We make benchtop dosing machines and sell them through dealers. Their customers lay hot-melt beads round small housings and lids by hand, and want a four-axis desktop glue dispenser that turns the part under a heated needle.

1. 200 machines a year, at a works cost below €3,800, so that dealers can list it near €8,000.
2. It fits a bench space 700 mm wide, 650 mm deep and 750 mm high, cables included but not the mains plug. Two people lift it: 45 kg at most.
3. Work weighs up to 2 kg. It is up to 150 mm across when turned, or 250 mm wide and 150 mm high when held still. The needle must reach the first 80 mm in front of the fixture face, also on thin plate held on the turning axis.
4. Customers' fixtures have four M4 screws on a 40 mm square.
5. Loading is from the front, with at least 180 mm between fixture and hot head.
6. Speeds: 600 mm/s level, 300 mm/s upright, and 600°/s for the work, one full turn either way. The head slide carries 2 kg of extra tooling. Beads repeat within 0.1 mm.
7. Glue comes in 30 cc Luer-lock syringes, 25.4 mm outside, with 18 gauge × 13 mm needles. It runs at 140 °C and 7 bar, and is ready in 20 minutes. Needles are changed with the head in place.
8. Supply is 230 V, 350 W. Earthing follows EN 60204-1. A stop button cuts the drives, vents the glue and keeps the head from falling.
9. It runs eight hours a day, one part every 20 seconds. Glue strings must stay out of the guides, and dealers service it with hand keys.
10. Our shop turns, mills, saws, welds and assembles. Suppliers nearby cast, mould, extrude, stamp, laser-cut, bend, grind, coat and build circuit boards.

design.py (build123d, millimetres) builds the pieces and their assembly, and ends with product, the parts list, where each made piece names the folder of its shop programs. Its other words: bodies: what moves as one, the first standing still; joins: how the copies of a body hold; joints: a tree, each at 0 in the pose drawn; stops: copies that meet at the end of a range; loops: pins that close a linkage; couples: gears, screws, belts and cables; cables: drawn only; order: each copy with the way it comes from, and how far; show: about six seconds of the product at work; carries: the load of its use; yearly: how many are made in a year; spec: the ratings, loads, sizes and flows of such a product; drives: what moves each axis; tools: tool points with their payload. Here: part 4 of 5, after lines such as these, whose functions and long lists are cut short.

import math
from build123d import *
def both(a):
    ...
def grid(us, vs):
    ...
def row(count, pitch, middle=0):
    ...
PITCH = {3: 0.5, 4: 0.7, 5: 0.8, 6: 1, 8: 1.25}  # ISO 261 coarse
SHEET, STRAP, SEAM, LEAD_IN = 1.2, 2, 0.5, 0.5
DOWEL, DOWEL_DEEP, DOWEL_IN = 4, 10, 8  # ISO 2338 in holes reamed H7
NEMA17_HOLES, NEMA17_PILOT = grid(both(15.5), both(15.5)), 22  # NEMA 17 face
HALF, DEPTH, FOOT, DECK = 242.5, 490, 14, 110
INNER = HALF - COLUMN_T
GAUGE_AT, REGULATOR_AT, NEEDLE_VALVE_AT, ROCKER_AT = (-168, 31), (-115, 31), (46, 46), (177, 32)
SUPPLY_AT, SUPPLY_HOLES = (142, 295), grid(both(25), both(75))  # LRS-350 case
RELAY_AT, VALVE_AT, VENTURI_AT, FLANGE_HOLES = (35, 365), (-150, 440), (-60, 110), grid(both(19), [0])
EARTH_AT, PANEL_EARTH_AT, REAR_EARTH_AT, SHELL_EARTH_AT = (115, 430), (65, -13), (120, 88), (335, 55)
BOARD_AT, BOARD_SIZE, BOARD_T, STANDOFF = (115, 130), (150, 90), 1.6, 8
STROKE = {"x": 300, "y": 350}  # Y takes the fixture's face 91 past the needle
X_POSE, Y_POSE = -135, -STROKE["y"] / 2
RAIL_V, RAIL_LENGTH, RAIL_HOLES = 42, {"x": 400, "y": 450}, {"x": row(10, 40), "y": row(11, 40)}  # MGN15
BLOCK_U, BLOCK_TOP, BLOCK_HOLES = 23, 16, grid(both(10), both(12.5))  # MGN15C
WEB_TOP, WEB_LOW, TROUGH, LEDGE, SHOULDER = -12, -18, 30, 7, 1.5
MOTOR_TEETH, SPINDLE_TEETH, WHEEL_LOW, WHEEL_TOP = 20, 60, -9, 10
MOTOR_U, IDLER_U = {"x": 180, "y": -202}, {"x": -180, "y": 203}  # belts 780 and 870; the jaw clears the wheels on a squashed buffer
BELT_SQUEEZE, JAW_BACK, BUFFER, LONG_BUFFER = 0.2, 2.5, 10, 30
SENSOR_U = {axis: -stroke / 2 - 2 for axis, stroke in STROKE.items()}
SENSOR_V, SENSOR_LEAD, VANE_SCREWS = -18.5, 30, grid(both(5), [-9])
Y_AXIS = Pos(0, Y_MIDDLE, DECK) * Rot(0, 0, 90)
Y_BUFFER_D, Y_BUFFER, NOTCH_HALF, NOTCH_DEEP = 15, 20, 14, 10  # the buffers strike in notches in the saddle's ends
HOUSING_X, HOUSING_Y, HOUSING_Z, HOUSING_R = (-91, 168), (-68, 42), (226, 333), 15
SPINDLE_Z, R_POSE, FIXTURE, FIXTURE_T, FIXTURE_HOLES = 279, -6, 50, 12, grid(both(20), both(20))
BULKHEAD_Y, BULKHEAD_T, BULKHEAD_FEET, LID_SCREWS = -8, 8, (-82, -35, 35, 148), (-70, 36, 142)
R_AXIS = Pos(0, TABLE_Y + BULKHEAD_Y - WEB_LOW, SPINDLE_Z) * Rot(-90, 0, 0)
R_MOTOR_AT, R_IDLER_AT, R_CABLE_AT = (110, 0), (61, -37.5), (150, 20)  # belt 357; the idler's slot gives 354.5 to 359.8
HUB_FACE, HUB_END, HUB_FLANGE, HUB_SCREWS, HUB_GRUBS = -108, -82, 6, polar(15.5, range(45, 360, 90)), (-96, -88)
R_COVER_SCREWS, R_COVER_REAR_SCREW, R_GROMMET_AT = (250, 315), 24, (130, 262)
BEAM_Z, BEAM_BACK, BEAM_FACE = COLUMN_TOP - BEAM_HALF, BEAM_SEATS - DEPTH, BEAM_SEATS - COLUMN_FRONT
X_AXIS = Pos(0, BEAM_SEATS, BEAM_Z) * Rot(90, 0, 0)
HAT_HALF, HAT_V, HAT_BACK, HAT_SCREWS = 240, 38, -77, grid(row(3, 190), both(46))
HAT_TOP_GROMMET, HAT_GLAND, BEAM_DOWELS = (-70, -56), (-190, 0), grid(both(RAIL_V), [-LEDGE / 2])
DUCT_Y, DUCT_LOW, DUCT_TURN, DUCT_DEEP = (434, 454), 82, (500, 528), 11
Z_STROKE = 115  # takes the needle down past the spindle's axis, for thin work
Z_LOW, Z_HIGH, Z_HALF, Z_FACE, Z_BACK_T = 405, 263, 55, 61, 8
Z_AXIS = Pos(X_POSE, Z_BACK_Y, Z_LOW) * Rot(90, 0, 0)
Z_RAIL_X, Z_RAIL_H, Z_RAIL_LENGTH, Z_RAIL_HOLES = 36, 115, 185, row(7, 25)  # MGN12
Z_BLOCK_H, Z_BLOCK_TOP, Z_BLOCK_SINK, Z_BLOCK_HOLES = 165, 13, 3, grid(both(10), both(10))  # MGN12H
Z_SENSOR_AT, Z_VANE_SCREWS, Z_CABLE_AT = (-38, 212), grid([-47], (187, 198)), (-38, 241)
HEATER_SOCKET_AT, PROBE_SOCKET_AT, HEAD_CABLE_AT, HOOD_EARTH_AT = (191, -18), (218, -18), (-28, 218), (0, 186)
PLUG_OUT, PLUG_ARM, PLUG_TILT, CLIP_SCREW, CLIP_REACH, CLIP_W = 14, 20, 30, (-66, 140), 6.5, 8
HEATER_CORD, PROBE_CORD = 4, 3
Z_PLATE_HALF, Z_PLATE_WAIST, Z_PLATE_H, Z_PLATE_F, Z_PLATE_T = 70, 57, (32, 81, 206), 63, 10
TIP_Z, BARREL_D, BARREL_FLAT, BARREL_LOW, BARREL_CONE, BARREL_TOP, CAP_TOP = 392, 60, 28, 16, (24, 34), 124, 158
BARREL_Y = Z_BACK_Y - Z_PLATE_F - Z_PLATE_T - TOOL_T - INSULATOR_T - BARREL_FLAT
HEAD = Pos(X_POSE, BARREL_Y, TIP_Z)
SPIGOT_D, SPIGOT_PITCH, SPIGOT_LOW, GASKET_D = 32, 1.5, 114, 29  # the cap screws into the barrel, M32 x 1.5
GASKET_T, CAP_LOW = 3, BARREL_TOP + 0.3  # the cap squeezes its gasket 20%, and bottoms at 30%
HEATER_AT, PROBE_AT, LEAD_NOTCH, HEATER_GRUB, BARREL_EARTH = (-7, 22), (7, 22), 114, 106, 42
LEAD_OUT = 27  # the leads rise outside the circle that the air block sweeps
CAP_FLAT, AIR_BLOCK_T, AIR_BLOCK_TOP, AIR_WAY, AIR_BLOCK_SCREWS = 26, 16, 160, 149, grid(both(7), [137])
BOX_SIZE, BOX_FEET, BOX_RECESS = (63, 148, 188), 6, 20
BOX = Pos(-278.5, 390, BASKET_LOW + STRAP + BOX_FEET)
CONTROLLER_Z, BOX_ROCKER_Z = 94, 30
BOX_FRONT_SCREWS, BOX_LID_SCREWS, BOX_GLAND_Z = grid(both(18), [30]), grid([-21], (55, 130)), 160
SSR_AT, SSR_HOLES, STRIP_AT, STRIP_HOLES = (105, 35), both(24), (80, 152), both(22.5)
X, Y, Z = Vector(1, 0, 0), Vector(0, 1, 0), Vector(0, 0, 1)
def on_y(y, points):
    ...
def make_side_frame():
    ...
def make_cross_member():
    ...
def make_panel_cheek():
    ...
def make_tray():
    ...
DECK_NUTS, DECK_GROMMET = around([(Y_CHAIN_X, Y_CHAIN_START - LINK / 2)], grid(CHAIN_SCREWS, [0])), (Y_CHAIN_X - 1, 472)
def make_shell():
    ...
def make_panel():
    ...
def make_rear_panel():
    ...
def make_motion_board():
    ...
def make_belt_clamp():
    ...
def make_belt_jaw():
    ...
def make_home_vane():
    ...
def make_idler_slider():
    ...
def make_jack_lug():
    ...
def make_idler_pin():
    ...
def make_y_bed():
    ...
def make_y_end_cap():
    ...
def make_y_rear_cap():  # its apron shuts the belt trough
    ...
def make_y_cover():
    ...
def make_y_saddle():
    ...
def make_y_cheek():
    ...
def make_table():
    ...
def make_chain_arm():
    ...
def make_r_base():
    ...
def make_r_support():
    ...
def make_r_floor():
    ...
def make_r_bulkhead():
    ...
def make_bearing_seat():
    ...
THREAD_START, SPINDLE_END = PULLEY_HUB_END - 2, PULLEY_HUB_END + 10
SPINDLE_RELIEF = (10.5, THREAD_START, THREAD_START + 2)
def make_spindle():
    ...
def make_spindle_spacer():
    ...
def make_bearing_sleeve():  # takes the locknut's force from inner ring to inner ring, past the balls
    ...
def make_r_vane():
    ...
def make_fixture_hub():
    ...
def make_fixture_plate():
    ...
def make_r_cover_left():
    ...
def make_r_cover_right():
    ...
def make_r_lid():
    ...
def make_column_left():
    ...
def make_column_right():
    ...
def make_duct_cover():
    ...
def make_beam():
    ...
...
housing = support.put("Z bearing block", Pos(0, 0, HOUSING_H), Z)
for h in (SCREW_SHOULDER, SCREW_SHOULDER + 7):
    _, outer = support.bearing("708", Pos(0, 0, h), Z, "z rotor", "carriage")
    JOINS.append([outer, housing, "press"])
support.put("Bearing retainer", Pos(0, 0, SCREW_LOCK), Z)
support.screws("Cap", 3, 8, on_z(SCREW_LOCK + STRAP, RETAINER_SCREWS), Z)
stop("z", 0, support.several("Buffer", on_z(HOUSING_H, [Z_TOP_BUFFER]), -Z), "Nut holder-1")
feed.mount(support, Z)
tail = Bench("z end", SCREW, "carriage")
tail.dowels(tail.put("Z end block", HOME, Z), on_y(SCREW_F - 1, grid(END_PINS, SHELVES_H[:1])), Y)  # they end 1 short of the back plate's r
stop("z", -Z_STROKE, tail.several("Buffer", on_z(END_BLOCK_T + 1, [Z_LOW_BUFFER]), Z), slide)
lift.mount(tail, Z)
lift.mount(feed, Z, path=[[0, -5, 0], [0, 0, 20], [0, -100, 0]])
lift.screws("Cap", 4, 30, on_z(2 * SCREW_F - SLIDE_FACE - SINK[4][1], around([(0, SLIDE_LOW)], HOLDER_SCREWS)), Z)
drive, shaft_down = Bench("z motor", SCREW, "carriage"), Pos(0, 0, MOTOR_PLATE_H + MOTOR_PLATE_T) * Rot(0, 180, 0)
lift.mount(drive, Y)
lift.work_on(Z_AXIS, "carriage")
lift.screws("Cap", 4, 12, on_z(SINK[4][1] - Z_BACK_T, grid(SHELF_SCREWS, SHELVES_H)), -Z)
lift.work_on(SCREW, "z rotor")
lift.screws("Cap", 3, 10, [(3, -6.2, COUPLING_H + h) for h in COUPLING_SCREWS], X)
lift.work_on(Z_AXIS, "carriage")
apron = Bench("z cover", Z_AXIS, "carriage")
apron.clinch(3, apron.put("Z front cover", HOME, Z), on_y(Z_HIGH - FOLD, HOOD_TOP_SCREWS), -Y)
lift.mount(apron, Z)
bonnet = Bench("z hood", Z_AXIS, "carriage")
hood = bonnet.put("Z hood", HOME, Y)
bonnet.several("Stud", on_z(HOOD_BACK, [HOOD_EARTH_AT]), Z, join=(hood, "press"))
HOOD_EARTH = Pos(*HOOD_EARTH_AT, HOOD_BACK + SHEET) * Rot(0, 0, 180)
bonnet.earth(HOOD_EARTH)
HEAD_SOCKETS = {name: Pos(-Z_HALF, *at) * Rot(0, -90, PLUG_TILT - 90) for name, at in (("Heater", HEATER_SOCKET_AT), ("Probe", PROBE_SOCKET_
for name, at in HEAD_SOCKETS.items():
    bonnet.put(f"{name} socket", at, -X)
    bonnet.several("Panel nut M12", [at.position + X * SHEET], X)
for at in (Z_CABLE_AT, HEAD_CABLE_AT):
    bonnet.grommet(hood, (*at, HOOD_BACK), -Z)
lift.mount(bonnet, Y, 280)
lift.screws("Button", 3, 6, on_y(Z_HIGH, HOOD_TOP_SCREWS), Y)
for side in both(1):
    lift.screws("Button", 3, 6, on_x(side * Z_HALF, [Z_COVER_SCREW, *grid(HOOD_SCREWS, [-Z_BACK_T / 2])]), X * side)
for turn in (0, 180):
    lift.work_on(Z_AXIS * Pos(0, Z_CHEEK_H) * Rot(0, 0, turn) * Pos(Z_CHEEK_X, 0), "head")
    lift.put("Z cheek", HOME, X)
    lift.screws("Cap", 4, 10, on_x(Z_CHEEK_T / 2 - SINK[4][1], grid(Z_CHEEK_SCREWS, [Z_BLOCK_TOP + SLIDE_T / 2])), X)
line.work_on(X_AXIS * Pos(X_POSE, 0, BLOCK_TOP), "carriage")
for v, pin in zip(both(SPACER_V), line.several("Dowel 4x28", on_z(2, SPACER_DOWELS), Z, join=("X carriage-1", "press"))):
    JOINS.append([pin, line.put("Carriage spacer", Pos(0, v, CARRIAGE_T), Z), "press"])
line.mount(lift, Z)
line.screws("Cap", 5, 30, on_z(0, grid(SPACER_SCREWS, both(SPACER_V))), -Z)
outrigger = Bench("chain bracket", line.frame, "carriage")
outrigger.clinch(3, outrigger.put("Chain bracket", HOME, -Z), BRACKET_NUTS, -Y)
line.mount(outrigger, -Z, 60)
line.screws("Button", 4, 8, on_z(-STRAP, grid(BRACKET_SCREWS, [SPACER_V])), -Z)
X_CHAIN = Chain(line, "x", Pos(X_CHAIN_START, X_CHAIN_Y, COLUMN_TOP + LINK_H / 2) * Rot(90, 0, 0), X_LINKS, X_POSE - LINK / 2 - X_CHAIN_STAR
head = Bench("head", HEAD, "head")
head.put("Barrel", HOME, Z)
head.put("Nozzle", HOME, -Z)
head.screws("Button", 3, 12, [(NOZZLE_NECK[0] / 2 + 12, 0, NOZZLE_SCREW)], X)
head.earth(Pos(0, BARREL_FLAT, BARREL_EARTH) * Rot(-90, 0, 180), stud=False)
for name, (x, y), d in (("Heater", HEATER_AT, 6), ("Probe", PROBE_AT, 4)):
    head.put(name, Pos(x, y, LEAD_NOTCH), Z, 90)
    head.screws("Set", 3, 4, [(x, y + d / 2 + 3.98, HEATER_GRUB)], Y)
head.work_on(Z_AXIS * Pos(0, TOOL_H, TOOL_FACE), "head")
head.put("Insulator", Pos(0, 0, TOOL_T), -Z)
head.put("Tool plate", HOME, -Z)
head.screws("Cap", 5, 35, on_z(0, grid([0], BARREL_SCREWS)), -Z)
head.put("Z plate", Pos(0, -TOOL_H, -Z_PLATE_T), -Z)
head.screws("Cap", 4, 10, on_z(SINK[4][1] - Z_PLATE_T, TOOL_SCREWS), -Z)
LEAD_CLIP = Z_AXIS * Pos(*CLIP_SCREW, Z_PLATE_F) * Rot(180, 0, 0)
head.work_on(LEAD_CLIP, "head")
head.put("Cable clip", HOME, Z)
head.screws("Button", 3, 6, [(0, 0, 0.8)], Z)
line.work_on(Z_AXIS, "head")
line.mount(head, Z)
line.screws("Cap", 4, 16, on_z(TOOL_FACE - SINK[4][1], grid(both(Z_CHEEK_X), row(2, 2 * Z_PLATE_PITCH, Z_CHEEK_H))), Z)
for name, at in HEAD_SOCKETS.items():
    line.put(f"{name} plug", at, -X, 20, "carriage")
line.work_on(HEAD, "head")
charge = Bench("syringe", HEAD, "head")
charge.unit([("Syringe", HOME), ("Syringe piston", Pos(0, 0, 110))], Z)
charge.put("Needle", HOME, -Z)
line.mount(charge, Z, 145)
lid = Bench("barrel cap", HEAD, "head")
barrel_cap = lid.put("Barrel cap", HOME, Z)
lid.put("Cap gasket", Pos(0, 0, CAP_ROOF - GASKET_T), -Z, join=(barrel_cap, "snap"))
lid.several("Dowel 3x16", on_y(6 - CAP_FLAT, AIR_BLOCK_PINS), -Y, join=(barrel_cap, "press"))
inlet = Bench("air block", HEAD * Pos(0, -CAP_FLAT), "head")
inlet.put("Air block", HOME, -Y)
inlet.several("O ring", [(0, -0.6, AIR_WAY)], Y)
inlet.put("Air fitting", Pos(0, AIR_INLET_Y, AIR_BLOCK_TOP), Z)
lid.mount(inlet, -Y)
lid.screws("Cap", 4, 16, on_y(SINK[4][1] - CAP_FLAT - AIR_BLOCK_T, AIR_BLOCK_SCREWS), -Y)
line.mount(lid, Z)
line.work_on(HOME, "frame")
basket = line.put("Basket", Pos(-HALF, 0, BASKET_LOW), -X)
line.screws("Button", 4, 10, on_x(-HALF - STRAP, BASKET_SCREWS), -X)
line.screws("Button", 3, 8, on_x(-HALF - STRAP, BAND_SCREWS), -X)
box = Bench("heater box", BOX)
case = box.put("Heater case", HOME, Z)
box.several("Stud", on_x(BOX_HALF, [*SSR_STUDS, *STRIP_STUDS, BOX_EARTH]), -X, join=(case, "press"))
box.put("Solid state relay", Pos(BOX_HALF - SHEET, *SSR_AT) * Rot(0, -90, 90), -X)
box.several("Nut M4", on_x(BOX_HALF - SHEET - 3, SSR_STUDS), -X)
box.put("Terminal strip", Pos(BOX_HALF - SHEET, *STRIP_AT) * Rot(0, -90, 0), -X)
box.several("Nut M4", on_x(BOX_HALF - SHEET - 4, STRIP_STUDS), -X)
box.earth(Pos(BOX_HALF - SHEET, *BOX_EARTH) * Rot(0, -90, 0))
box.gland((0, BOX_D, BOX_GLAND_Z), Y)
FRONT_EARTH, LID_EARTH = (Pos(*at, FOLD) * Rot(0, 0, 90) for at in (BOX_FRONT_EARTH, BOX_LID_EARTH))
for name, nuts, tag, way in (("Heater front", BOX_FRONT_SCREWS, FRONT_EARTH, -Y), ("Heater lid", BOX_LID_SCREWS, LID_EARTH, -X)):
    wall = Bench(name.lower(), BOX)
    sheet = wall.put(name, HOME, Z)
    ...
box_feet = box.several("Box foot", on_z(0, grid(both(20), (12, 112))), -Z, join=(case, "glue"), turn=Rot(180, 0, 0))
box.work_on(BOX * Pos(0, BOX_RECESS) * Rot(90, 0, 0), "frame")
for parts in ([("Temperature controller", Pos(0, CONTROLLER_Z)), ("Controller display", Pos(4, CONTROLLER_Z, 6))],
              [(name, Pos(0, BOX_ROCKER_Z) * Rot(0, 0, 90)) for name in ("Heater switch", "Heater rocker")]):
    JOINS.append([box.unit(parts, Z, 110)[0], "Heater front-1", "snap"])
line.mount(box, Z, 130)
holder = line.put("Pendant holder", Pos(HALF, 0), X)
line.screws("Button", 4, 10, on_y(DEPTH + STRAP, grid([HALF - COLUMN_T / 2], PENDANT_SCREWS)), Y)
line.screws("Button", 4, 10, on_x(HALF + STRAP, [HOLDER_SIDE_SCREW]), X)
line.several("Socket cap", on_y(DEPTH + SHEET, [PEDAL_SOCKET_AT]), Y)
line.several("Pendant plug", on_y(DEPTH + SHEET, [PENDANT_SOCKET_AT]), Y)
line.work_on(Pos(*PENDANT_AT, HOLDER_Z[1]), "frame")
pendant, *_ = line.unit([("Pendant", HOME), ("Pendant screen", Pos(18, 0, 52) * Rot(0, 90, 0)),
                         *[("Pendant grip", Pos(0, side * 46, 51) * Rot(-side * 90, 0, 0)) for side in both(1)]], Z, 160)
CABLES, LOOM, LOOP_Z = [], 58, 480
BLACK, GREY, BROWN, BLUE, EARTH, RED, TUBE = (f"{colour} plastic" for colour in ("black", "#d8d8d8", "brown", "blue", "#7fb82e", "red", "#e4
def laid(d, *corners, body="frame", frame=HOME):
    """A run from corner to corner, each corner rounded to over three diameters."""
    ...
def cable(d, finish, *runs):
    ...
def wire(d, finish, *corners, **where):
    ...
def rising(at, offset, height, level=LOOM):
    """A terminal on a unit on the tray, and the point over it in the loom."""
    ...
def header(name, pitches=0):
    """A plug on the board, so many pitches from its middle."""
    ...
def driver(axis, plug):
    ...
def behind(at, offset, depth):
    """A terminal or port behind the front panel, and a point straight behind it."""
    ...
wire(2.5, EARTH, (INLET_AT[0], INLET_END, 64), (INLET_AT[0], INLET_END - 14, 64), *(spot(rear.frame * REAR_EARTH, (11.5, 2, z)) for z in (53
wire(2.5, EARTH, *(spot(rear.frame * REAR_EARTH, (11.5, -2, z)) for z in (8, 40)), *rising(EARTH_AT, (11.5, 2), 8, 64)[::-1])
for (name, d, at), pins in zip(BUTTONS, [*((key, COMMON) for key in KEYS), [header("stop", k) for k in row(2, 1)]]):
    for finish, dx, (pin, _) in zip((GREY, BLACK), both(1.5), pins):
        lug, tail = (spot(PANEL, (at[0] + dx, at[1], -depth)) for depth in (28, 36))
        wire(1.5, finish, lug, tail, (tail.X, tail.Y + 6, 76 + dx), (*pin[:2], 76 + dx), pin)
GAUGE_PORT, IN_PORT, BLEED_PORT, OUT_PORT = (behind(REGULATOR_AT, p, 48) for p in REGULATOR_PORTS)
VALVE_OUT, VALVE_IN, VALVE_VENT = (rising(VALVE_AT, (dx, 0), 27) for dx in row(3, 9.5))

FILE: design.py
wire(4, TUBE, *BLEED_PORT, (-90, 144, LOOM - 10), (NEEDLE_VALVE_AT[0] - 5, 144, LOOM - 10), *behind(NEEDLE_VALVE_AT, NEEDLE_VALVE_PORTS[0], 30)[::-1])
wire(4, TUBE, *behind(NEEDLE_VALVE_AT, NEEDLE_VALVE_PORTS[1], 30), (NEEDLE_VALVE_AT[0] + 5, 142, LOOM + 2), (VENTURI_AT[0] + 8, 142, LOOM + 2), *rising(VENTURI_AT, (8, 0), 24)[::-1])
wire(4, TUBE, *rising(VENTURI_AT, (-8, 0), 24), (-68, 380, LOOM), *VALVE_VENT[::-1])


def sensor_tail(axis, frame):
    """A home sensor's plug, and the point over the grommet in the web."""
    return [spot(frame, (SENSOR_U[axis] + u, SENSOR_V, WEB_TOP + 3)) for u in (23, SENSOR_LEAD + 1.5)]


# Y motor and sensor
Y_PLUG = spot(Y_AXIS, (MOTOR_U["y"] + 7, 32, WEB_LOW - 50))
wire(4, BLACK, Y_PLUG, Y_PLUG + Y * 45, (Y_PLUG.X, 175, LOOM + 4), *driver("y", "motor")[::-1])
tail = sensor_tail("y", Y_AXIS)
wire(2.5, GREY, *tail, (tail[1].X, tail[1].Y, LOOM - 4), *header("y home")[::-1])


def ends(lane):
    """Where a cable enters and leaves a chain."""
    return Vector(lane[0][1]) - Vector(lane[0][2]) * 8, Vector(lane[-1][1]) + Vector(lane[-1][2]) * 8


# R motor and sensor, through the deck and the Y chain
R_PLUG, R_SENSOR_PLUG = spot(R_AXIS, (R_MOTOR_AT[0] + 32, 0, WEB_LOW - 46)), spot(TABLE * R_SENSOR, (23, 0, 3))
R_HOLE, R_DOOR = spot(R_AXIS, (*R_CABLE_AT, WEB_LOW + BULKHEAD_T / 2)), spot(TABLE, *on_y(HOUSING_Y[1], [R_GROMMET_AT]))
for d, shift, start, inside in ((4, 2, driver("r", "motor"), [R_HOLE + Y * 12, R_HOLE - Y * 12, R_PLUG + Y * 10, R_PLUG]),
                                (2.5, -2, header("r home"), [R_SENSOR_PLUG + X * 40, R_SENSOR_PLUG])):
    lane = Y_CHAIN.lane(0, -shift)
    (enter, leave), door = ends(lane), R_DOOR + X * shift
    cable(d, GREY, laid(d, *start, (enter.X, 380, start[1][2]), (enter.X, DECK_GROMMET[1], start[1][2]), (enter.X, DECK_GROMMET[1], enter.Z), enter), lane,
          laid(d, leave, leave + Y * 20, (183 + shift, leave.Y + 20, 230), (door.X, leave.Y + 20, door.Z), door - Y * 12, *inside, body="table"))

# Right column: X and Z motors and sensors, Z brake
DUCT_X, DUCT_FOOT, HAT_DOOR = INNER + DUCT_DEEP / 2, DUCT_LOW + 11, spot(X_AXIS, *on_y(HAT_V, [HAT_TOP_GROMMET]))


def duct(side, y, z, back):
    """From the loom up a column's duct, and back into the beam's rear cover."""
    return [(side * 165, 395, LOOM + 3), (side * 175, 422, LOOM + 3), (side * 195, y, DUCT_FOOT), (side * DUCT_X, y, DUCT_FOOT), (side * DUCT_X, y, z), (side * DUCT_X, back, z)]


def to_chain(enter, dx, dy, z):
    """From inside the rear cover up to the X chain."""
    x, y = HAT_DOOR.X + dx, HAT_DOOR.Y + dy
    return [(x, y, z), (x, y, enter.Z), (x, enter.Y, enter.Z), enter]


X_PLUG = spot(X_AXIS, (MOTOR_U["x"] + 7, 32, WEB_LOW - 50))
wire(4, BLACK, *driver("x", "motor"), *duct(1, 439, X_PLUG.Z, X_PLUG.Y), X_PLUG)
tail = sensor_tail("x", X_AXIS)
wire(2.5, GREY, *header("x home"), *duct(1, 451, X_PLUG.Z, 500), (tail[1].X, 500, X_PLUG.Z), (tail[1].X, 500, tail[1].Z), *tail[::-1])
Z_DOOR, Z_PLUG = spot(Z_AXIS, (*Z_CABLE_AT, 0)), spot(SCREW, (-26, 0, Z_CABLE_AT[1] - 1))
Z_SENSOR_PLUG, BRAKE_PLUG = spot(Z_AXIS, (Z_SENSOR_AT[0], Z_SENSOR_AT[1] + 23, 3)), Z_PLUG + Z * 10
for d, finish, start, y, lane, (dx, dy), door, inside in (
        (4, BLACK, driver("z", "motor"), 443.5, X_CHAIN.lane(-1, -7), (4, 2), Z_DOOR - X * 2 - Z, [Z_PLUG - X * 14, Z_PLUG]),
        (2.5, BLACK, header("brake"), 435.5, X_CHAIN.lane(3, -4), (1, 0), Z_DOOR + X * 3 + Z, [Z_DOOR + Vector(3, -10, 1), BRAKE_PLUG - X * 9, BRAKE_PLUG]),
        (2.5, GREY, header("z home"), 447, X_CHAIN.lane(3, -7), (4, -2), Z_DOOR + Z * 2.5, [Z_SENSOR_PLUG + Z * 8.5, Z_SENSOR_PLUG])):
    enter, leave = ends(lane)
    past_motor = on_y(HAT_DOOR.Y + dy, [(120, X_PLUG.Z), (20, X_PLUG.Z - 14)])
    cable(d, finish, laid(d, *start, *duct(1, y, X_PLUG.Z, HAT_DOOR.Y + dy), *past_motor, *to_chain(enter, dx, dy, past_motor[-1][2])), lane,
          laid(d, leave, leave - X * 14, (door.X, leave.Y, door.Z), *inside, body="carriage"))


# Left column and heater box: air, heater and probe go on to the head
def to_head(d, leave, x, z, *corners):
    """Round the hood's left side, up in a free bight that pays out the Z stroke, and over the Z plate."""
    crown = Z_LOW + Z_HIGH - 4
    run = laid(d, leave, (x, leave.Y, leave.Z), (x, leave.Y - 6, crown), (x, 390, crown), (x, 366, z), *corners)
    return [["carriage" if point[1] > 420 else "head", point, way] for _, point, way in run]


lane = X_CHAIN.lane(2, 7)
enter, leave = ends(lane)
FITTING = spot(HEAD, (0, AIR_INLET_Y - CAP_FLAT, AIR_BLOCK_TOP + 13))
cable(4, TUBE, laid(4, VALVE_OUT[0], (VALVE_OUT[0][0], VALVE_AT[1], DUCT_FOOT), *duct(-1, VALVE_AT[1], 522, HAT_DOOR.Y - 4)[3:], *to_chain(enter, 0, -4, 522)), lane,
      to_head(4, leave, -194, 630, (-192, 325, 630), (-150, 265, 596), FITTING + Z * 12, FITTING))  # PTFE, for the hot cap
HAT_EXIT, BOX_DOOR = spot(X_AXIS, (*HAT_GLAND, HAT_BACK)), spot(BOX, (0, BOX_D, BOX_GLAND_Z))
TERMINALS, SWITCH_TABS, STRIP_FACE, STRIP_REAR, SSR_TOP = BOX_RECESS + 75, BOX_RECESS + 26, BOX_HALF - SHEET - 17, STRIP_AT[0] + 11, SSR_AT[1] + 22
WAY_HEATER, WAY_EARTH, WAY_NEUTRAL, WAY_LIVE = row(4, 8.8, STRIP_AT[1])
CASE_TAG = Vector(BOX_HALF - SHEET - 8, BOX_EARTH[0], BOX_EARTH[1] + 11.5)


def in_box(*points):
    return [spot(BOX, p) for p in points]


def from_box(dx, dz, y):
    """From the heater box's gland to that of the beam's rear cover."""
    return [(BOX_DOOR.X - dx, 577, BOX_DOOR.Z + dz), (HAT_EXIT.X + dx, 577, HAT_EXIT.Z + dz), (HAT_EXIT.X + dx, y, HAT_EXIT.Z + dz)]


for name, d, at, lane, inside, (dx, dz), door, seat, rear_leg in (
        ("Heater", HEATER_CORD, HEATER_AT, X_CHAIN.lane(-1, 0), in_box((18, STRIP_REAR, 146), (18, 106, 146), (-2, 128, BOX_GLAND_Z - 3)), (2, -3), (-3, 0), 0, 412),
        ("Probe", PROBE_CORD, PROBE_AT, X_CHAIN.lane(-3, 5), in_box((-3, TERMINALS, 108), (-3, 112, 108), (-3, 112, BOX_GLAND_Z + 3)), (3, 3), (0, 4), HEATER_CORD, 405)):
    (enter, leave), socket = ends(lane), Z_AXIS * HEAD_SOCKETS[name]
    lug, bay = spot(socket, -Z * 12), spot(Z_AXIS, (HEAD_CABLE_AT[0] + 1 - seat, HEAD_CABLE_AT[1] + 1, HEATER_SOCKET_AT[1]))
    drop = [(bay.X, bay.Y, lug.Z)] * (bay.Z - lug.Z > d)
    cable(d, BLACK, laid(d, *inside, *from_box(dx, dz, HAT_DOOR.Y + door[1]), *to_chain(enter, *door, BEAM_Z + dz)), lane,
          laid(d, leave, (bay.X - 4, leave.Y, leave.Z), bay, *drop, lug, body="carriage"))
    # The lead hangs from its plug in a loop that pays out the Z stroke; the clip behind the Z plate takes its pull
    clip, lead = spot(LEAD_CLIP, (CLIP_REACH, 0, 0.8 + seat + d / 2)), spot(HEAD, (at[0], at[1] + LEAD_OUT, LEAD_NOTCH + 14))
    tail, out, crest = spot(socket, (PLUG_ARM, 0, PLUG_OUT)), heading(socket, X), Z_LOW + Z_PLATE_H[2] + 10 + seat
    knee = tail + out * ((rear_leg - tail.Y) / out.Y)
    cable(d, "black silicone rubber", laid(d, tail, knee, (clip.X, rear_leg, LOOP_Z), body="carriage"),
          [["head", listed((clip.X, (clip.Y + rear_leg) / 2, LOOP_Z - (rear_leg - clip.Y) / 2)), listed(-Y)]],
          laid(d, (clip.X, clip.Y, LOOP_Z), (clip.X, clip.Y, crest), (clip.X - 3 + seat, 315 + seat, crest), (lead.X - 26 - 2 * seat, lead.Y, 562), lead + Z * 12, lead, body="head"))
wire(2, "#7fb82e silicone rubber", (-11.5, BARREL_FLAT + 8, BARREL_EARTH), (-18, 44, BARREL_EARTH), (-18, 44, LEAD_NOTCH + 4), (HEATER_AT[0] - 3.4, 44, LEAD_NOTCH + 4),
     frame=HEAD, body="head")  # the earth core of the heater's lead
wire(2, EARTH, *(spot(HEAD_SOCKETS["Heater"], (3.5, 0, -depth)) for depth in (12, 24)), spot(HOOD_EARTH, (14, 0, 5)), frame=Z_AXIS, body="carriage")
COLUMN_TAG, HAT_TAG, BEAM_TAG = (spot(tag, (11.5, 0, 8)) for tag in (COLUMN_EARTH, X_AXIS * HAT_EARTH, X_AXIS * BEAM_EARTH))
wire(2.5, EARTH, *rising(EARTH_AT, (11.5, 0), 8, 54), (60, 385, 54), *duct(-1, 444.3, 514, DEPTH + 5), spot(COLUMN_EARTH, (14, 0, 5)))
wire(2.5, EARTH, COLUMN_TAG, COLUMN_TAG + Y * 12, HAT_TAG - Y * 13 - X * 1.3, HAT_TAG - X * 1.3)
wire(2.5, EARTH, HAT_TAG + X * 1.3, HAT_TAG - Y * 13 + X * 1.3, BEAM_TAG + Y * 28, BEAM_TAG)
inside = in_box((3, 128, BOX_GLAND_Z + 2), (18, 106, BOX_GLAND_Z), (18, STRIP_REAR, BOX_GLAND_Z))
wire(5, BLACK, *rising(SUPPLY_AT, (33, 98), 20, LOOM + 3), (0, 320, LOOM + 3), *duct(-1, 449, 508, 508), *from_box(-3, 2, 508)[::-1], *inside)


def from_strip(finish, way, x, *corners):
    wire(2, finish, (STRIP_FACE, STRIP_AT[0], way), (x, STRIP_AT[0], way), *corners, frame=BOX)


from_strip(BROWN, WAY_LIVE, -20, (-20, 104, 150), (-20, 104, BOX_ROCKER_Z), (-6, SWITCH_TABS, BOX_ROCKER_Z))
from_strip(BLUE, WAY_NEUTRAL, -14, (-14, 104, 140), (-14, 104, 80), (-14, TERMINALS, 80))
from_strip(EARTH, WAY_EARTH, 2, (2, CASE_TAG.Y, CASE_TAG.Z), CASE_TAG)
from_strip(BROWN, WAY_HEATER, 6, (8, 118, 112), (14, 118, 90), (14, 118, SSR_TOP))
wire(2, BROWN, (0, SWITCH_TABS, BOX_ROCKER_Z), (0, 108, BOX_ROCKER_Z), (0, 108, 80), (0, TERMINALS, 80), frame=BOX)
wire(2, BROWN, (5, SWITCH_TABS, BOX_ROCKER_Z), (5, 60, BOX_ROCKER_Z), (14, 74, 45), (14, SSR_AT[0] - 18, 45), frame=BOX)
for finish, x in ((RED, 12), (BLACK, 17)):
    wire(1.5, finish, (x, TERMINALS, 78), (x, 102, 78), (x, 102, SSR_TOP), frame=BOX)
for tag in (FRONT_EARTH, LID_EARTH):
    start = spot(tag, (14, 0, 5))
    wire(2, EARTH, start, (start.X, 138, start.Z), (start.X, 138, CASE_TAG.Z), CASE_TAG + Y * 2.5, frame=BOX)


# ---- Show
def rapid(start, end, count, seconds):
    """X and Y move together, in steps short enough for the chains to roll."""
    steps = []
    for k in range(1, count + 1):
        x, y = (a + (b - a) * k / count for a, b in zip(start, end))
        steps.append({"move": {"x": x, "y": y, **X_CHAIN.pose(x), **Y_CHAIN.pose(-y)}, "seconds": seconds / count, "steady": True})
    return steps


def bead(gap=3):
    """The work turns once under the needle, and Z follows its square edge."""
    heights = {0: FIXTURE / 2, 15: FIXTURE / 2 + 1, 30: FIXTURE / 2 + 5, 45: FIXTURE / 2 + 8}
    return [{"move": {"r": a - R_POSE, "z": SPINDLE_Z + heights[45 - abs(a % 90 - 45)] + gap - TIP_Z}, "seconds": 0.09 if a else 0.5, "steady": a < 0} for a in range(0, -361, -15)]


OVER_WORK = (-X_POSE, BARREL_Y - spot(R_AXIS, (0, 0, HUB_FACE - FIXTURE_T + 1)).Y)
HOMED, WORK_END, PARKED = (-STROKE["x"] / 2 - X_POSE, 0), (-X_POSE, STROKE["y"]), (STROKE["x"] / 2 - X_POSE, 0)
SHOW = [*rapid((0, 0), HOMED, 3, 0.2), *rapid(HOMED, OVER_WORK, 20, 1.1), *bead(), *rapid(OVER_WORK, WORK_END, 8, 0.6),
        {"move": {"z": -Z_STROKE}, "seconds": 0.2}, {"move": {"z": 0}, "seconds": 0.6}, *rapid(WORK_END, PARKED, 28, 1.1)]

def copies(piece, shape):
    return [place * shape for place in PLACES[piece]]


if __name__ == "__main__":
    assembly = Compound(children=[
        *copies("Side frame", make_side_frame()),  # Side frame
        *copies("Cross member", make_cross_member()),  # Cross member
        *copies("Panel cheek", make_panel_cheek()),  # Panel cheek
        *copies("Tray", make_tray()),  # Tray
        *copies("Shell", make_shell()),  # Shell
        *copies("Panel", make_panel()),  # Panel
        *copies("Rear panel", make_rear_panel()),  # Rear panel
        *copies("Motion board", make_motion_board()),  # Motion board
        *copies("Belt clamp", make_belt_clamp()),  # Belt clamp
        *copies("Belt jaw", make_belt_jaw()),  # Belt jaw
        *copies("Home vane", make_home_vane()),  # Home vane
        *copies("Idler slider", make_idler_slider()),  # Idler slider
        *copies("Jack lug", make_jack_lug()),  # Jack lug
        *copies("Idler pin", make_idler_pin()),  # Idler pin
        *copies("Y bed", make_y_bed()),  # Y bed
        *copies("Y end cap", make_y_end_cap()),  # Y end cap
        *copies("Y rear cap", make_y_rear_cap()),  # Y rear cap
        *copies("Y cover", make_y_cover()),  # Y cover
        *copies("Y saddle", make_y_saddle()),  # Y saddle
        *copies("Y cheek", make_y_cheek()),  # Y cheek
        *copies("Table", make_table()),  # Table
        *copies("Chain arm", make_chain_arm()),  # Chain arm
        *copies("R base", make_r_base()),  # R base
        *copies("R support", make_r_support()),  # R support
        *copies("R floor", make_r_floor()),  # R floor
        *copies("R bulkhead", make_r_bulkhead()),  # R bulkhead
        *copies("Bearing seat", make_bearing_seat()),  # Bearing seat
        *copies("Spindle", make_spindle()),  # Spindle
        *copies("Spindle spacer", make_spindle_spacer()),  # Spindle spacer
        *copies("Bearing sleeve", make_bearing_sleeve()),  # Bearing sleeve
        *copies("R vane", make_r_vane()),  # R vane
        *copies("Fixture hub", make_fixture_hub()),  # Fixture hub
        *copies("Fixture plate", make_fixture_plate()),  # Fixture plate
        *copies("R cover left", make_r_cover_left()),  # R cover left
        *copies("R cover right", make_r_cover_right()),  # R cover right
        *copies("R lid", make_r_lid()),  # R lid
        *copies("Column left", make_column_left()),  # Column left
        *copies("Column right", make_column_right()),  # Column right
        *copies("Duct cover", make_duct_cover()),  # Duct cover
        *copies("Beam", make_beam()),  # Beam
        *copies("Beam front cover", make_beam_front_cover()),  # Beam front cover
        *copies("Beam rear cover", make_beam_rear_cover()),  # Beam rear cover
        *copies("X carriage", make_x_carriage()),  # X carriage
        *copies("Carriage spacer", make_carriage_spacer()),  # Carriage spacer
        *copies("Chain bracket", make_chain_bracket()),  # Chain bracket
        *copies("Z back plate", make_z_back_plate()),  # Z back plate
        *copies("Z end block", make_z_end_block()),  # Z end block
        *copies("Z bearing block", make_z_bearing_block()),  # Z bearing block
        *copies("Bearing retainer", make_bearing_retainer()),  # Bearing retainer
        *copies("Z motor plate", make_z_motor_plate()),  # Z motor plate
        *copies("Z slide", make_z_slide()),  # Z slide
        *copies("Nut holder", make_nut_holder()),  # Nut holder
        *copies("Z vane", make_z_vane()),  # Z vane
        *copies("Z cheek", make_z_cheek()),  # Z cheek
        *copies("Z plate", make_z_plate()),  # Z plate
        *copies("Tool plate", make_tool_plate()),  # Tool plate
        *copies("Insulator", make_insulator()),  # Insulator
        *copies("Z front cover", make_z_front_cover()),  # Z front cover
        *copies("Z hood", make_z_hood()),  # Z hood
        *copies("Barrel", make_barrel()),  # Barrel
        *copies("Barrel cap", make_barrel_cap()),  # Barrel cap
        *copies("Air block", make_air_block()),  # Air block
        *copies("Nozzle", make_nozzle()),  # Nozzle
        *copies("Basket", make_basket()),  # Basket
        *copies("Heater case", make_heater_case()),  # Heater case
        *copies("Heater front", make_heater_front()),  # Heater front
        *copies("Heater lid", make_heater_lid()),  # Heater lid
        *copies("Pendant holder", make_pendant_holder()),  # Pendant holder
        *copies("Motor stator", make_motor_case()),  # Motor stator
        *copies("Motor rotor", make_motor_rotor()),  # Motor rotor
        *copies("Z motor stator", make_z_motor_case()),  # Z motor stator
        *copies("Z motor rotor", make_z_motor_rotor()),  # Z motor rotor
        *copies("Rail", make_rail(15, 10, RAIL_LENGTH["x"], RAIL_HOLES["x"])),  # Rail
        *copies("Rail block", make_rail_block((15, 10), (42, 32, BLOCK_TOP), BLOCK_HOLES, 4)),  # Rail block
        *copies("Y rail", make_rail(15, 10, RAIL_LENGTH["y"], RAIL_HOLES["y"])),  # Y rail
        *copies("Y rail block", make_rail_block((15, 10), (42, 32, BLOCK_TOP), BLOCK_HOLES, 4)),  # Y rail block
        *copies("Z rail", make_rail(12, 8, Z_RAIL_LENGTH, Z_RAIL_HOLES)),  # Z rail
        *copies("Z rail block", make_rail_block((12, 8), (45.4, 27, Z_BLOCK_TOP), Z_BLOCK_HOLES, 3.5)),  # Z rail block
        *copies("Motor pulley", make_motor_pulley()),  # Motor pulley
        *copies("Idler", make_idler()),  # Idler
        *copies("Spindle pulley", make_spindle_pulley()),  # Spindle pulley
        *copies("Axis belt", make_belt(AXIS_WHEELS["x"])),  # Axis belt
        *copies("Y belt", make_belt(AXIS_WHEELS["y"])),  # Y belt
        *copies("R belt", make_belt(R_WHEELS)),  # R belt
        *copies("Ball screw", make_ball_screw()),  # Ball screw
        *copies("Ball nut", make_ball_nut()),  # Ball nut
        *copies("Coupling", make_coupling()),  # Coupling
        *copies("Home sensor", make_home_sensor()),  # Home sensor
        *copies("Chain link", make_chain_link()),  # Chain link
        *copies("Chain end", make_chain_end()),  # Chain end
        *copies("Buffer", make_buffer(BUFFER)),  # Buffer
        *copies("Long buffer", make_buffer(LONG_BUFFER)),  # Long buffer
        *copies("Y buffer", make_buffer(Y_BUFFER, Y_BUFFER_D)),  # Y buffer
        *copies("Foot", make_foot()),  # Foot
        *copies("Box foot", make_box_foot()),  # Box foot
        *copies("Gauge case", make_gauge_case()),  # Gauge case
        *copies("Gauge dial", make_gauge_dial()),  # Gauge dial
        *copies("Gauge pointer", make_gauge_pointer()),  # Gauge pointer
        *copies("Gauge glass", make_gauge_glass()),  # Gauge glass
        *copies("Gauge clamp", make_gauge_clamp()),  # Gauge clamp
        *copies("Regulator", make_regulator()),  # Regulator
        *copies("Regulator nut", make_regulator_nut()),  # Regulator nut
        *copies("Needle valve", make_needle_valve()),  # Needle valve
        *copies("Small button", make_button(12)),  # Small button
        *copies("Small button cap", make_button_cap(11)),  # Small button cap
        *copies("Square button", make_button(16, True)),  # Square button
        *copies("Square button cap", make_button_cap(15, True)),  # Square button cap
        *copies("Start button", make_button(16)),  # Start button
        *copies("Start button cap", make_button_cap(15)),  # Start button cap
        *copies("Stop button", make_button(16)),  # Stop button
        *copies("Stop button cap", make_stop_head()),  # Stop button cap
        *copies("Stop ring", make_ring(18.2, 34, 0.5)),  # Stop ring
        *copies("Panel nut M12", make_nut(12, 14, 3)),  # Panel nut M12
        *copies("Panel nut M16", make_nut(16, 19, 3)),  # Panel nut M16
        *copies("Mains switch", make_rocker_switch(25, 31)),  # Mains switch
        *copies("Mains rocker", make_rocker(19)),  # Mains rocker
        *copies("Heater switch", make_rocker_switch(14, 31)),  # Heater switch
        *copies("Heater rocker", make_rocker(9)),  # Heater rocker
        *copies("Mains inlet", make_inlet()),  # Mains inlet
        *copies("Socket", make_socket()),  # Socket
        *copies("Pendant plug", make_plug()),  # Pendant plug
        *copies("Socket cap", make_socket_cap()),  # Socket cap
        *copies("Heater socket", make_head_socket()),  # Heater socket
        *copies("Probe socket", make_head_socket()),  # Probe socket
        *copies("Heater plug", make_angle_plug()),  # Heater plug
        *copies("Probe plug", make_angle_plug()),  # Probe plug
        *copies("Cable clip", make_cable_clip()),  # Cable clip
        *copies("Fuse block", make_fuse_block()),  # Fuse block
        *copies("Fan", make_fan()),  # Fan
        *copies("Air filter", make_air_filter()),  # Air filter
        *copies("Power supply", make_power_supply()),  # Power supply
        *copies("Stepper driver", make_driver()),  # Stepper driver
        *copies("Stop relay", make_relay()),  # Stop relay
        *copies("Solenoid valve", make_valve()),  # Solenoid valve
        *copies("Venturi", make_venturi()),  # Venturi
        *copies("Header 2 pin", make_header("XH", 2)),  # Header 2 pin
        *copies("Header 3 pin", make_header("XH", 3)),  # Header 3 pin
        *copies("Header 4 pin", make_header("XH", 4)),  # Header 4 pin
        *copies("Header 5 pin", make_header("XH", 5)),  # Header 5 pin
        *copies("Header 6 pin", make_header("XH", 6)),  # Header 6 pin
        *copies("Header XA 2 pin", make_header("XA", 2)),  # Header XA 2 pin
        *copies("Header PH 2 pin", make_header("PH", 2)),  # Header PH 2 pin
        *copies("Header PH 3 pin", make_header("PH", 3)),  # Header PH 3 pin
        *copies("Header VH 2 pin", make_header("VH", 2)),  # Header VH 2 pin
        *copies("Temperature controller", make_controller()),  # Temperature controller
        *copies("Controller display", make_window(27, 42)),  # Controller display
        *copies("Solid state relay", make_solid_state_relay()),  # Solid state relay
        *copies("Pendant", make_pendant()),  # Pendant
        *copies("Pendant screen", make_window(48, 68)),  # Pendant screen
        *copies("Pendant grip", make_window(20, 58)),  # Pendant grip
        *copies("Syringe", make_syringe()),  # Syringe
        *copies("Syringe piston", make_piston()),  # Syringe piston
        *copies("Needle", make_needle()),  # Needle
        *copies("Heater", make_cartridge(6, 58)),  # Heater
        *copies("Probe", make_cartridge(4, 34)),  # Probe
        *copies("Air fitting", make_fitting()),  # Air fitting
        *copies("Cap gasket", make_ring(10, GASKET_D, GASKET_T)),  # Cap gasket
        *copies("O ring", make_o_ring()),  # O ring
        *copies("Grommet", make_grommet()),  # Grommet
        *copies("Web grommet", make_deep_grommet(WEB_TOP - WEB_LOW)),  # Web grommet
        *copies("Bulkhead grommet", make_deep_grommet(BULKHEAD_T)),  # Bulkhead grommet
        *copies("Cable gland", make_gland()),  # Cable gland
        *copies("Gland nut", make_nut(20, 26, 5)),  # Gland nut
        *copies("Terminal strip", make_terminal_strip()),  # Terminal strip
        *copies("Idler sleeve", make_ring(5.1, 7, 9)),  # Idler sleeve
        *copies("Spacer washer", make_ring(4.3, 10, 2)),  # Spacer washer
        *copies("Toothed washer", make_toothed_washer(4.3, 8, 0.5)),  # Toothed washer
        *copies("Toothed washer M3", make_toothed_washer(3.2, 6, 0.4)),  # Toothed washer M3
        *copies("Earth tag", make_earth_tag()),  # Earth tag
        *copies("Key", make_key()),  # Key
        *copies("Bearing 685 inner", make_inner_ring("685")),  # Bearing 685 inner
        *copies("Bearing 685 outer", make_outer_ring("685")),  # Bearing 685 outer
        *copies("Bearing 708 inner", make_inner_ring("708")),  # Bearing 708 inner
        *copies("Bearing 708 outer", make_outer_ring("708")),  # Bearing 708 outer
        *copies("Bearing 6002 inner", make_inner_ring("6002")),  # Bearing 6002 inner
        *copies("Bearing 6002 outer", make_outer_ring("6002")),  # Bearing 6002 outer
        *copies("Locknut M12", make_nut(12, 18, 6)),  # Locknut M12
        *copies("Locknut M8", make_nut(8, 13, 4)),  # Locknut M8
        *copies("Nut M4", make_nut(4, 7, 3.2)),  # Nut M4
        *copies("Clinch nut M3", make_clinch_nut(3)),  # Clinch nut M3
        *copies("Clinch nut M4", make_clinch_nut(4)),  # Clinch nut M4
        *copies("Standoff", make_ring(3, 4.2, STANDOFF)),  # Standoff
        *copies("Stud", make_stud()),  # Stud
        *copies("E clip", make_e_clip()),  # E clip
        *copies("Dowel 6x20", make_dowel(6, 20)),  # Dowel 6x20
        *copies("Dowel 4x16", make_dowel(DOWEL, 16)),  # Dowel 4x16
        *copies("Dowel 4x28", make_dowel(DOWEL, 28)),  # Dowel 4x28
        *copies("Dowel 3x16", make_dowel(3, 16)),  # Dowel 3x16
        *copies("Button screw M3x6", make_button_screw(3, 6)),  # Button screw M3x6
        *copies("Button screw M3x8", make_button_screw(3, 8)),  # Button screw M3x8
        *copies("Button screw M3x12", make_button_screw(3, 12)),  # Button screw M3x12
        *copies("Button screw M4x6", make_button_screw(4, 6)),  # Button screw M4x6
        *copies("Button screw M4x8", make_button_screw(4, 8)),  # Button screw M4x8
        *copies("Button screw M4x10", make_button_screw(4, 10)),  # Button screw M4x10
        *copies("Cap screw M3x8", make_cap_screw(3, 8)),  # Cap screw M3x8
        *copies("Cap screw M3x10", make_cap_screw(3, 10)),  # Cap screw M3x10
        *copies("Cap screw M3x12", make_cap_screw(3, 12)),  # Cap screw M3x12
        *copies("Cap screw M3x20", make_cap_screw(3, 20)),  # Cap screw M3x20
        *copies("Cap screw M4x10", make_cap_screw(4, 10)),  # Cap screw M4x10
        *copies("Cap screw M4x12", make_cap_screw(4, 12)),  # Cap screw M4x12
        *copies("Cap screw M4x16", make_cap_screw(4, 16)),  # Cap screw M4x16
        *copies("Cap screw M4x25", make_cap_screw(4, 25)),  # Cap screw M4x25
        *copies("Cap screw M4x30", make_cap_screw(4, 30)),  # Cap screw M4x30
        *copies("Cap screw M4x35", make_cap_screw(4, 35)),  # Cap screw M4x35
        *copies("Cap screw M5x16", make_cap_screw(5, 16)),  # Cap screw M5x16
        *copies("Cap screw M5x30", make_cap_screw(5, 30)),  # Cap screw M5x30
        *copies("Cap screw M5x35", make_cap_screw(5, 35)),  # Cap screw M5x35
        *copies("Cap screw M6x16", make_cap_screw(6, 16)),  # Cap screw M6x16
        *copies("Cap screw M6x25", make_cap_screw(6, 25)),  # Cap screw M6x25
        *copies("Cap screw M8x20", make_cap_screw(8, 20)),  # Cap screw M8x20
        *copies("Set screw M3x4", make_set_screw(3, 4)),  # Set screw M3x4
        *copies("Set screw M4x6", make_set_screw(4, 6)),  # Set screw M4x6
    ])


def made(folder, material, finish, **more):
    return {"folder": folder, "material": material, "finish": finish, **more}

def bought(name, finish=None, material=None, grams=None, threads=None):
    return {key: value for key, value in zip(("bought", "finish", "material", "grams", "threads"), (name, finish, material, grams, threads)) if value}


def thread(male, d, pitch, start, end, places=((0, 0),)):
    return [{"male": male, "d": d, "pitch": pitch, "from": [x, y, start], "to": [x, y, end]} for x, y in places]


def tap(d, start, end):
    return {"male": False, "d": d, "pitch": PITCH[d], "from": start, "to": end}


ALU, PROFILE, STEEL, S355, STAINLESS = "aluminium 6061-T6", "aluminium 6063-T6", "steel DC01", "structural steel S355", "stainless steel 303"
SILVER, ZINC, WHITE, STONE, SKY = "aluminium", "zinc steel", "#dcddd8 paint", "#b4b4ae paint", "#5585dc paint"
GREEN, RUBY = "#4fd648 plastic", "#a01418 plastic"
NEMA23 = "stepper motor NEMA 23 x 56, 1.2 N m, 24 V 3 A"
NEMA17 = "stepper motor NEMA 17 x 48, 0.5 N m, 24 V 2 A, shaft 15, with flat power-off brake 0.3 N m, 24 V 5 W"
THRUST_PAIR = "angular-contact ball bearing 708A, 8 x 22 x 7, of a matched DF pair with light preload"
LONG_MGN15 = "linear guide MGN15, rail 450 with two C blocks"
MGN15, MGN12 = "linear guide MGN15, rail 400 with two C blocks", "linear guide MGN12, rail 185 with one H block"
BALL_SCREW, GAUGE = "ball screw 1210 x 188 with flanged nut, one end machined", "panel pressure gauge 40 mm, 0 to 10 bar"
KCD4, KCD3 = "two-pole rocker switch KCD4, 250 V 16 A", "rocker switch KCD3, 250 V 10 A"
PID, PENDANT, SYRINGE = "temperature controller 48 x 48, 230 V, PID thermostat", "teach pendant 24 V, RS-232", "flangeless hot-melt syringe 30 cc, Luer lock, with piston"
STANDARD = {"Cap": ("ISO4762", "blackened steel"), "Button": ("ISO7380", "stainless steel"), "Set": ("ISO4026", "blackened steel")}

product = {
    "name": "Four-axis desktop glue dispenser",
    "yearly": 200,
    "pieces": {
        "Side frame": made("side_frame", ALU, SILVER),
        "Cross member": made("cross_member", ALU, SILVER),
        "Panel cheek": made("panel_cheek", ALU, WHITE),
        "Tray": made("tray", STEEL, ZINC),
        "Shell": made("shell", STEEL, WHITE),
        "Panel": made("panel", STEEL, SKY),
        "Rear panel": made("rear_panel", STEEL, WHITE),
        "Motion board": made("motion_board", "FR4", "green plastic"),
        "Belt clamp": made("belt_clamp", ALU, SILVER),
        "Belt jaw": made("belt_jaw", ALU, SILVER),
        "Home vane": made("home_vane", STEEL, ZINC),
        "Idler slider": made("idler_slider", ALU, SILVER),
        "Jack lug": made("jack_lug", ALU, SILVER),
        "Idler pin": made("idler_pin", "alloy steel 42CrMo4", "blackened steel"),
        "Y bed": made("y_bed", PROFILE, SILVER),
        "Y end cap": made("y_end_cap", ALU, WHITE),
        "Y rear cap": made("y_rear_cap", ALU, WHITE),
        "Y cover": made("y_cover", STEEL, WHITE),
        "Y saddle": made("y_saddle", ALU, SILVER),
        "Y cheek": made("y_cheek", ALU, SILVER),
        "Table": made("table", ALU, SILVER),
        "Chain arm": made("chain_arm", ALU, "#77777a paint"),
        "R base": made("r_base", ALU, SILVER),
        "R support": made("r_support", ALU, SILVER),
        "R floor": made("r_floor", ALU, SILVER),
        "R bulkhead": made("r_bulkhead", ALU, SILVER),
        "Bearing seat": made("bearing_seat", ALU, SILVER),
        "Spindle": made("spindle", "steel C45", "blackened steel", threads=thread(True, 12, 1, SPINDLE_RELIEF[2], SPINDLE_END)),
        "Spindle spacer": made("spindle_spacer", STAINLESS, "stainless steel"),
        "Bearing sleeve": made("bearing_sleeve", STAINLESS, "stainless steel"),
        "R vane": made("r_vane", STEEL, ZINC),
        "Fixture hub": made("fixture_hub", ALU, SILVER),
        "Fixture plate": made("fixture_plate", ALU, SILVER),
        "R cover left": made("r_cover_left", STEEL, SKY),
        "R cover right": made("r_cover_right", STEEL, SKY),
        "R lid": made("r_lid", STEEL, SKY),
        "Column left": made("column_left", ALU, WHITE),
        "Column right": made("column_right", ALU, WHITE),
        "Duct cover": made("duct_cover", STEEL, WHITE),
        "Beam": made("beam", PROFILE, SILVER),
        "Beam front cover": made("beam_front_cover", STEEL, STONE),
        "Beam rear cover": made("beam_rear_cover", STEEL, STONE),
        "X carriage": made("x_carriage", ALU, SILVER),
        "Carriage spacer": made("carriage_spacer", ALU, SILVER),
        "Chain bracket": made("chain_bracket", S355, ZINC),
        "Z back plate": made("z_back_plate", ALU, SILVER),
        "Z end block": made("z_end_block", ALU, SILVER),
        "Z bearing block": made("z_bearing_block", ALU, SILVER),
        "Bearing retainer": made("bearing_retainer", S355, ZINC),
        "Z motor plate": made("z_motor_plate", ALU, SILVER),
        "Z slide": made("z_slide", ALU, SILVER),
        "Nut holder": made("nut_holder", ALU, SILVER),
        "Z vane": made("z_vane", STEEL, ZINC),
        "Z cheek": made("z_cheek", ALU, SILVER),
        "Z plate": made("z_plate", ALU, SILVER),
        "Tool plate": made("tool_plate", ALU, SILVER),
        "Insulator": made("insulator", "phenolic laminate", "#8a5a2b plastic"),
        "Z front cover": made("z_front_cover", STEEL, SKY),
        "Z hood": made("z_hood", STEEL, SKY),
        "Barrel": made("barrel", ALU, SILVER, threads=thread(False, SPIGOT_D, SPIGOT_PITCH, THREAD_LOW, BARREL_TOP)),
        "Barrel cap": made("barrel_cap", ALU, SILVER, threads=thread(True, SPIGOT_D, SPIGOT_PITCH, SPIGOT_LOW, SPIGOT_RELIEF[1])),
        "Air block": made("air_block", ALU, SILVER),
        "Nozzle": made("nozzle", "brass C360", "brass"),
        "Basket": made("basket", S355, WHITE),
        "Heater case": made("heater_case", STEEL, WHITE),
        "Heater front": made("heater_front", STEEL, WHITE),
        "Heater lid": made("heater_lid", STEEL, WHITE),
        "Pendant holder": made("pendant_holder", S355, WHITE),
        "Motor stator": bought(NEMA23, "black paint", "steel", 520),
        "Motor rotor": bought(NEMA23, "steel", "steel", 180),
        "Z motor stator": bought(NEMA17, "black paint", "steel", 380, thread(False, 3, 0.5, 0, -5, NEMA17_HOLES)),
        "Z motor rotor": bought(NEMA17, "steel", "steel", 90),
        "Rail": bought(MGN15, "steel", "steel", 424),
        "Rail block": bought(MGN15, "steel", "steel", 59, thread(False, 3, 0.5, BLOCK_TOP, BLOCK_TOP - 4, BLOCK_HOLES)),
        "Y rail": bought(LONG_MGN15, "steel", "steel", 477),
        "Y rail block": bought(LONG_MGN15, "steel", "steel", 59, thread(False, 3, 0.5, BLOCK_TOP, BLOCK_TOP - 4, BLOCK_HOLES)),
        "Z rail": bought(MGN12, "steel", "steel", 120),
        "Z rail block": bought(MGN12, "steel", "steel", 54, thread(False, 3, 0.5, Z_BLOCK_TOP, Z_BLOCK_TOP - 3.5, Z_BLOCK_HOLES)),
        "Motor pulley": bought("timing pulley HTD 3M, 20 teeth, bore 8", SILVER, "aluminium", 16, [tap(4, (4, 0, WHEEL_LOW - 3), (9.5, 0, WHEEL_LOW - 3))]),
        "Idler": bought("idler pulley HTD 3M, 20 teeth, for two 685 bearings", SILVER, "aluminium", 9),
        "Spindle pulley": bought("timing pulley HTD 3M, 60 teeth, bore 15 with keyway", SILVER, "aluminium", 125),
        "Axis belt": bought("steel-corded timing belt 780-3M-15", "black rubber", "rubber", 33),
        "Y belt": bought("steel-corded timing belt 870-3M-15", "black rubber", "rubber", 37),
        "R belt": bought("timing belt 357-3M-15", "black rubber", "rubber", 14),
        "Ball screw": bought(BALL_SCREW, "steel", "steel", 148, thread(True, 8, 1, SCREW_LOCK - 1, COUPLING_H - 0.5)),
        "Ball nut": bought(BALL_SCREW, "steel", "steel", 120),
        "Coupling": bought("clamp coupling 20 x 20, bores 5 and 6", SILVER, "aluminium", 14, [tap(3, (-0.5, -6.2, z), (-7.5, -6.2, z)) for z in COUPLING_SCREWS]),
        "Home sensor": bought("slotted optical sensor EE-SX674, 24 V", BLACK, "PBT-GF30", 4),
        "Chain link": bought("cable chain link 14 x 20, R30", BLACK, "PA6", 4),
        "Chain end": bought("cable chain end bracket 14 x 20", BLACK, "PA6", 4),
        "Buffer": bought("polyurethane buffer 10 x 10, stud M4", "black rubber", "TPU", 2, thread(True, 4, 0.7, 0, -6)),
        "Long buffer": bought("polyurethane buffer 10 x 30, stud M4", "black rubber", "TPU", 4, thread(True, 4, 0.7, 0, -6)),
        "Y buffer": bought("polyurethane buffer 15 x 20, 90 Shore A, stud M4", "black rubber", "TPU", 6, thread(True, 4, 0.7, 0, -6)),
        "Foot": bought("machine foot 40 x 14, stud M8", "black rubber", "steel", 45, thread(True, 8, 1.25, FOOT, FOOT + 15)),
        "Box foot": bought("FOOT 12x6"),
        "Gauge case": bought(GAUGE, "chrome", "steel", 55, thread(False, 3, 0.5, -22, -15, grid(both(13), [0]))),
        "Gauge dial": bought(GAUGE, "white paint", "aluminium", 3),
        "Gauge pointer": bought(GAUGE, "black paint", "aluminium", 0.2),
        "Gauge glass": bought(GAUGE, "clear", "acrylic", 2),
        "Gauge clamp": bought("panel clamp for a 40 mm gauge", ZINC, "steel", 12),
        "Regulator": bought("air regulator 0.1 to 10 bar with push-in fittings", BLACK, "PA6-GF30", 150, thread(True, 30, 1.5, -SHEET, 9)),
        "Regulator nut": bought("panel nut M30 x 1.5", BLACK, "PA6-GF30", 4, thread(False, 30, 1.5, 0, 7)),
        "Needle valve": bought("panel needle valve for suck-back, with push-in fittings", "chrome", "brass", 45, thread(True, 12, 1, -SHEET, 5)),
        "Small button": bought("push button 12 mm, green, 24 V 1 A", BLACK, "PC", 7, thread(True, 12, 1, -10, 0)),
        "Small button cap": bought("push button 12 mm, green, 24 V 1 A", GREEN, "PC", 1),
        "Square button": bought("square push button 16 mm, green, 24 V 3 A", BLACK, "PC", 7, thread(True, 16, 1, -10, 0)),
        "Square button cap": bought("square push button 16 mm, green, 24 V 3 A", GREEN, "PC", 1),
        "Start button": bought("push button 16 mm, green, 24 V 3 A", BLACK, "PC", 7, thread(True, 16, 1, -10, 0)),
        "Start button cap": bought("push button 16 mm, green, 24 V 3 A", GREEN, "PC", 1),
        "Stop button": bought("latching emergency stop 16 mm, red mushroom head 30 mm, two normally closed contacts, 24 V 3 A", BLACK, "PC", 7, thread(True, 16, 1, -10, 0)),
        "Stop button cap": bought("latching emergency stop 16 mm, red mushroom head 30 mm, two normally closed contacts, 24 V 3 A", RED, "PC", 8),
        "Stop ring": bought("self-adhesive yellow ring 34 x 18.2 for an emergency stop", "#f2c200 plastic", "PC", 0.4),
        "Panel nut M12": bought("panel nut M12 x 1", "chrome", "brass", 1, thread(False, 12, 1, 0, 3)),
        "Panel nut M16": bought("panel nut M16 x 1", "chrome", "brass", 3, thread(False, 16, 1, 0, 3)),
        "Mains switch": bought(KCD4, BLACK, "PA6 V0", 14),
        "Mains rocker": bought(KCD4, RUBY, "PC V0", 2),
        "Heater switch": bought(KCD3, BLACK, "PA6 V0", 8),
        "Heater rocker": bought(KCD3, RUBY, "PC V0", 1),
        "Mains inlet": bought("mains inlet IEC C14 with filter and 4 A fuse, 250 V", BLACK, "PA6 V0", 60),
        "Socket": bought("keyed panel socket GX16", "chrome", "zinc", 10, thread(True, 16, 1, -8, 0) + thread(True, 16, 1, 2, 8)),
        "Pendant plug": bought("keyed plug GX16", "chrome", "zinc", 16, thread(False, 16, 1, 2.5, 8)),
        "Socket cap": bought("dust cap GX16", "chrome", "zinc", 6, thread(False, 16, 1, 2.5, 8)),
        "Heater socket": bought("keyed panel socket M12, two poles and leading earth, 250 V 4 A", "chrome", "brass", 9, thread(True, 12, 1, -6, 0) + thread(True, 12, 1, 2, 8)),
        "Probe socket": bought("keyed panel socket M12, type K contacts", "chrome", "brass", 9, thread(True, 12, 1, -6, 0) + thread(True, 12, 1, 2, 8)),
        "Heater plug": bought("keyed angle plug M12, two poles and earth, 250 V 4 A, with cord grip", BLACK, "PA6 V0", 12, thread(False, 12, 1, 2.5, 8)),
        "Probe plug": bought("keyed angle plug M12, type K contacts, with cord grip", BLACK, "PA6 V0", 12, thread(False, 12, 1, 2.5, 8)),
        "Cable clip": bought("cable clamp, P-clip for 4 x 7", BLACK, "PA6 V0", 0.3),
        "Fuse block": bought("blade fuse block, six ways on two bus bars, 32 V, with four 4 A fuses, a 2 A and a 1 A", BLACK, "PBT-GF30 V0", 70),
        "Fan": bought("fan 60 x 20, 24 V 2 W", BLACK, "PBT-GF30", 50),
        "Air filter": bought("air filter 10 bar with bracket and push-in fittings", SILVER, "aluminium", 80),
        "Power supply": bought("power supply LRS-350-24, 230 V to 24 V 14.6 A, with terminal cover", SILVER, "aluminium", 760, thread(False, 4, 0.7, 0, 4, SUPPLY_HOLES)),
        "Stepper driver": bought("microstepping driver DM542, 24 V 4.2 A", "black paint", "aluminium", 230),
        "Stop relay": bought("two-pole power relay 20 A, coil 24 V", BLACK, "PBT-GF30 V0", 80),
        "Solenoid valve": bought("3/2 solenoid valve 24 V 3 W, 10 bar, with push-in fittings", SILVER, "aluminium", 90),
        "Venturi": bought("vacuum ejector with silencer and push-in fittings", SILVER, "aluminium", 35),
        "Header 2 pin": bought("JST XH header and plug, 2 pins", "white plastic", "PA6 V0", 1),
        "Header 3 pin": bought("JST XH header and plug, 3 pins", "white plastic", "PA6 V0", 1),
        "Header 4 pin": bought("JST XH header and plug, 4 pins", "white plastic", "PA6 V0", 1),
        "Header 5 pin": bought("JST XH header and plug, 5 pins", "white plastic", "PA6 V0", 1),
        "Header 6 pin": bought("JST XH header and plug, 6 pins", "white plastic", "PA6 V0", 1),
        "Header XA 2 pin": bought("JST XA header and plug, 2 pins", "white plastic", "PA6 V0", 1),
        "Header PH 2 pin": bought("JST PH header and plug, 2 pins", "white plastic", "PA6 V0", 0.3),
        "Header PH 3 pin": bought("JST PH header and plug, 3 pins", "white plastic", "PA6 V0", 0.4),
        "Header VH 2 pin": bought("JST VH header and plug, 2 pins", "white plastic", "PA6 V0", 2),
        "Temperature controller": bought(PID, "#c4c6c8 plastic", "ABS V0", 140),
        "Controller display": bought(PID, "#3a3434 plastic", "acrylic", 1),
        "Solid state relay": bought("solid-state relay 230 V 10 A", BLACK, "PBT-GF30 V0", 90),
        "Pendant": bought(PENDANT, "#a8a48c plastic", "ABS", 380),
        "Pendant screen": bought(PENDANT, BLACK, "acrylic", 4),
        "Pendant grip": bought(PENDANT, "#4a2c34 plastic", "ABS", 2),
        "Syringe": bought(SYRINGE, "white plastic", "PPSU", 45, thread(False, LUG_D, 2.5, COLLAR_LOW, luer(7.5)[1])),
        "Syringe piston": bought(SYRINGE, "white plastic", "PPSU", 2),
        "Needle": bought("all-steel Luer-lock needle 18 gauge x 13", "stainless steel", "stainless steel 304", 2, thread(True, LUG_D, 2.5, *LUGS)),
        "Heater": bought("cartridge heater 230 V 150 W, earthed, with thermal fuse", "stainless steel", "stainless steel 304", 22),
        "Probe": bought("thermocouple probe type K", "stainless steel", "stainless steel 304", 12),
        "Air fitting": bought("push-in fitting M5 for 4 mm tube, FKM seals, 150 C", "chrome", "brass", 4, thread(True, 5, 0.8, 0, -4)),
        "Cap gasket": bought("flat gasket 29 x 10 x 3", "red rubber", "silicone", 2),
        "O ring": bought("ORING 5x1.5", material="rubber FKM"),
        "Grommet": bought("grommet 14 for an 18 mm hole", "black rubber", "rubber", 1),
        "Web grommet": bought("grommet 9.5 for a 12 mm hole, groove 6", "black rubber", "rubber", 0.6),
        "Bulkhead grommet": bought("grommet 9.5 for a 12 mm hole, groove 8", "black rubber", "rubber", 0.7),
        "Cable gland": bought("cable gland M20 x 1.5 with a three-hole insert", BLACK, "PA6 V0", 9, thread(True, 20, 1.5, 0, -8)),
        "Gland nut": bought("gland nut M20 x 1.5", BLACK, "PA6 V0", 2, thread(False, 20, 1.5, 0, 5)),
        "Terminal strip": bought("covered terminal strip TB-1504, 600 V 15 A", BLACK, "PC V0", 35),
        "Idler sleeve": bought("spacer sleeve 5.1 x 7 x 9", "steel", "steel", 1.3),
        "Spacer washer": bought("spacer washer 4.3 x 10 x 2", ZINC, "steel", 1),
        "Toothed washer": bought("toothed lock washer DIN 6798 A 4.3", ZINC, "spring steel", 0.1),
        "Toothed washer M3": bought("toothed lock washer DIN 6798 A 3.2", ZINC, "spring steel", 0.05),
        "Earth tag": bought("earth tag M4", "brass", "brass C260", 2),
        "Key": bought("parallel key DIN 6885 A 5x5x16", "steel", "steel C45", 3),
        "Bearing 685 inner": bought("BEARING 685"),
        "Bearing 685 outer": bought("BEARING 685"),
        "Bearing 708 inner": bought(THRUST_PAIR, "steel", "steel", 4),
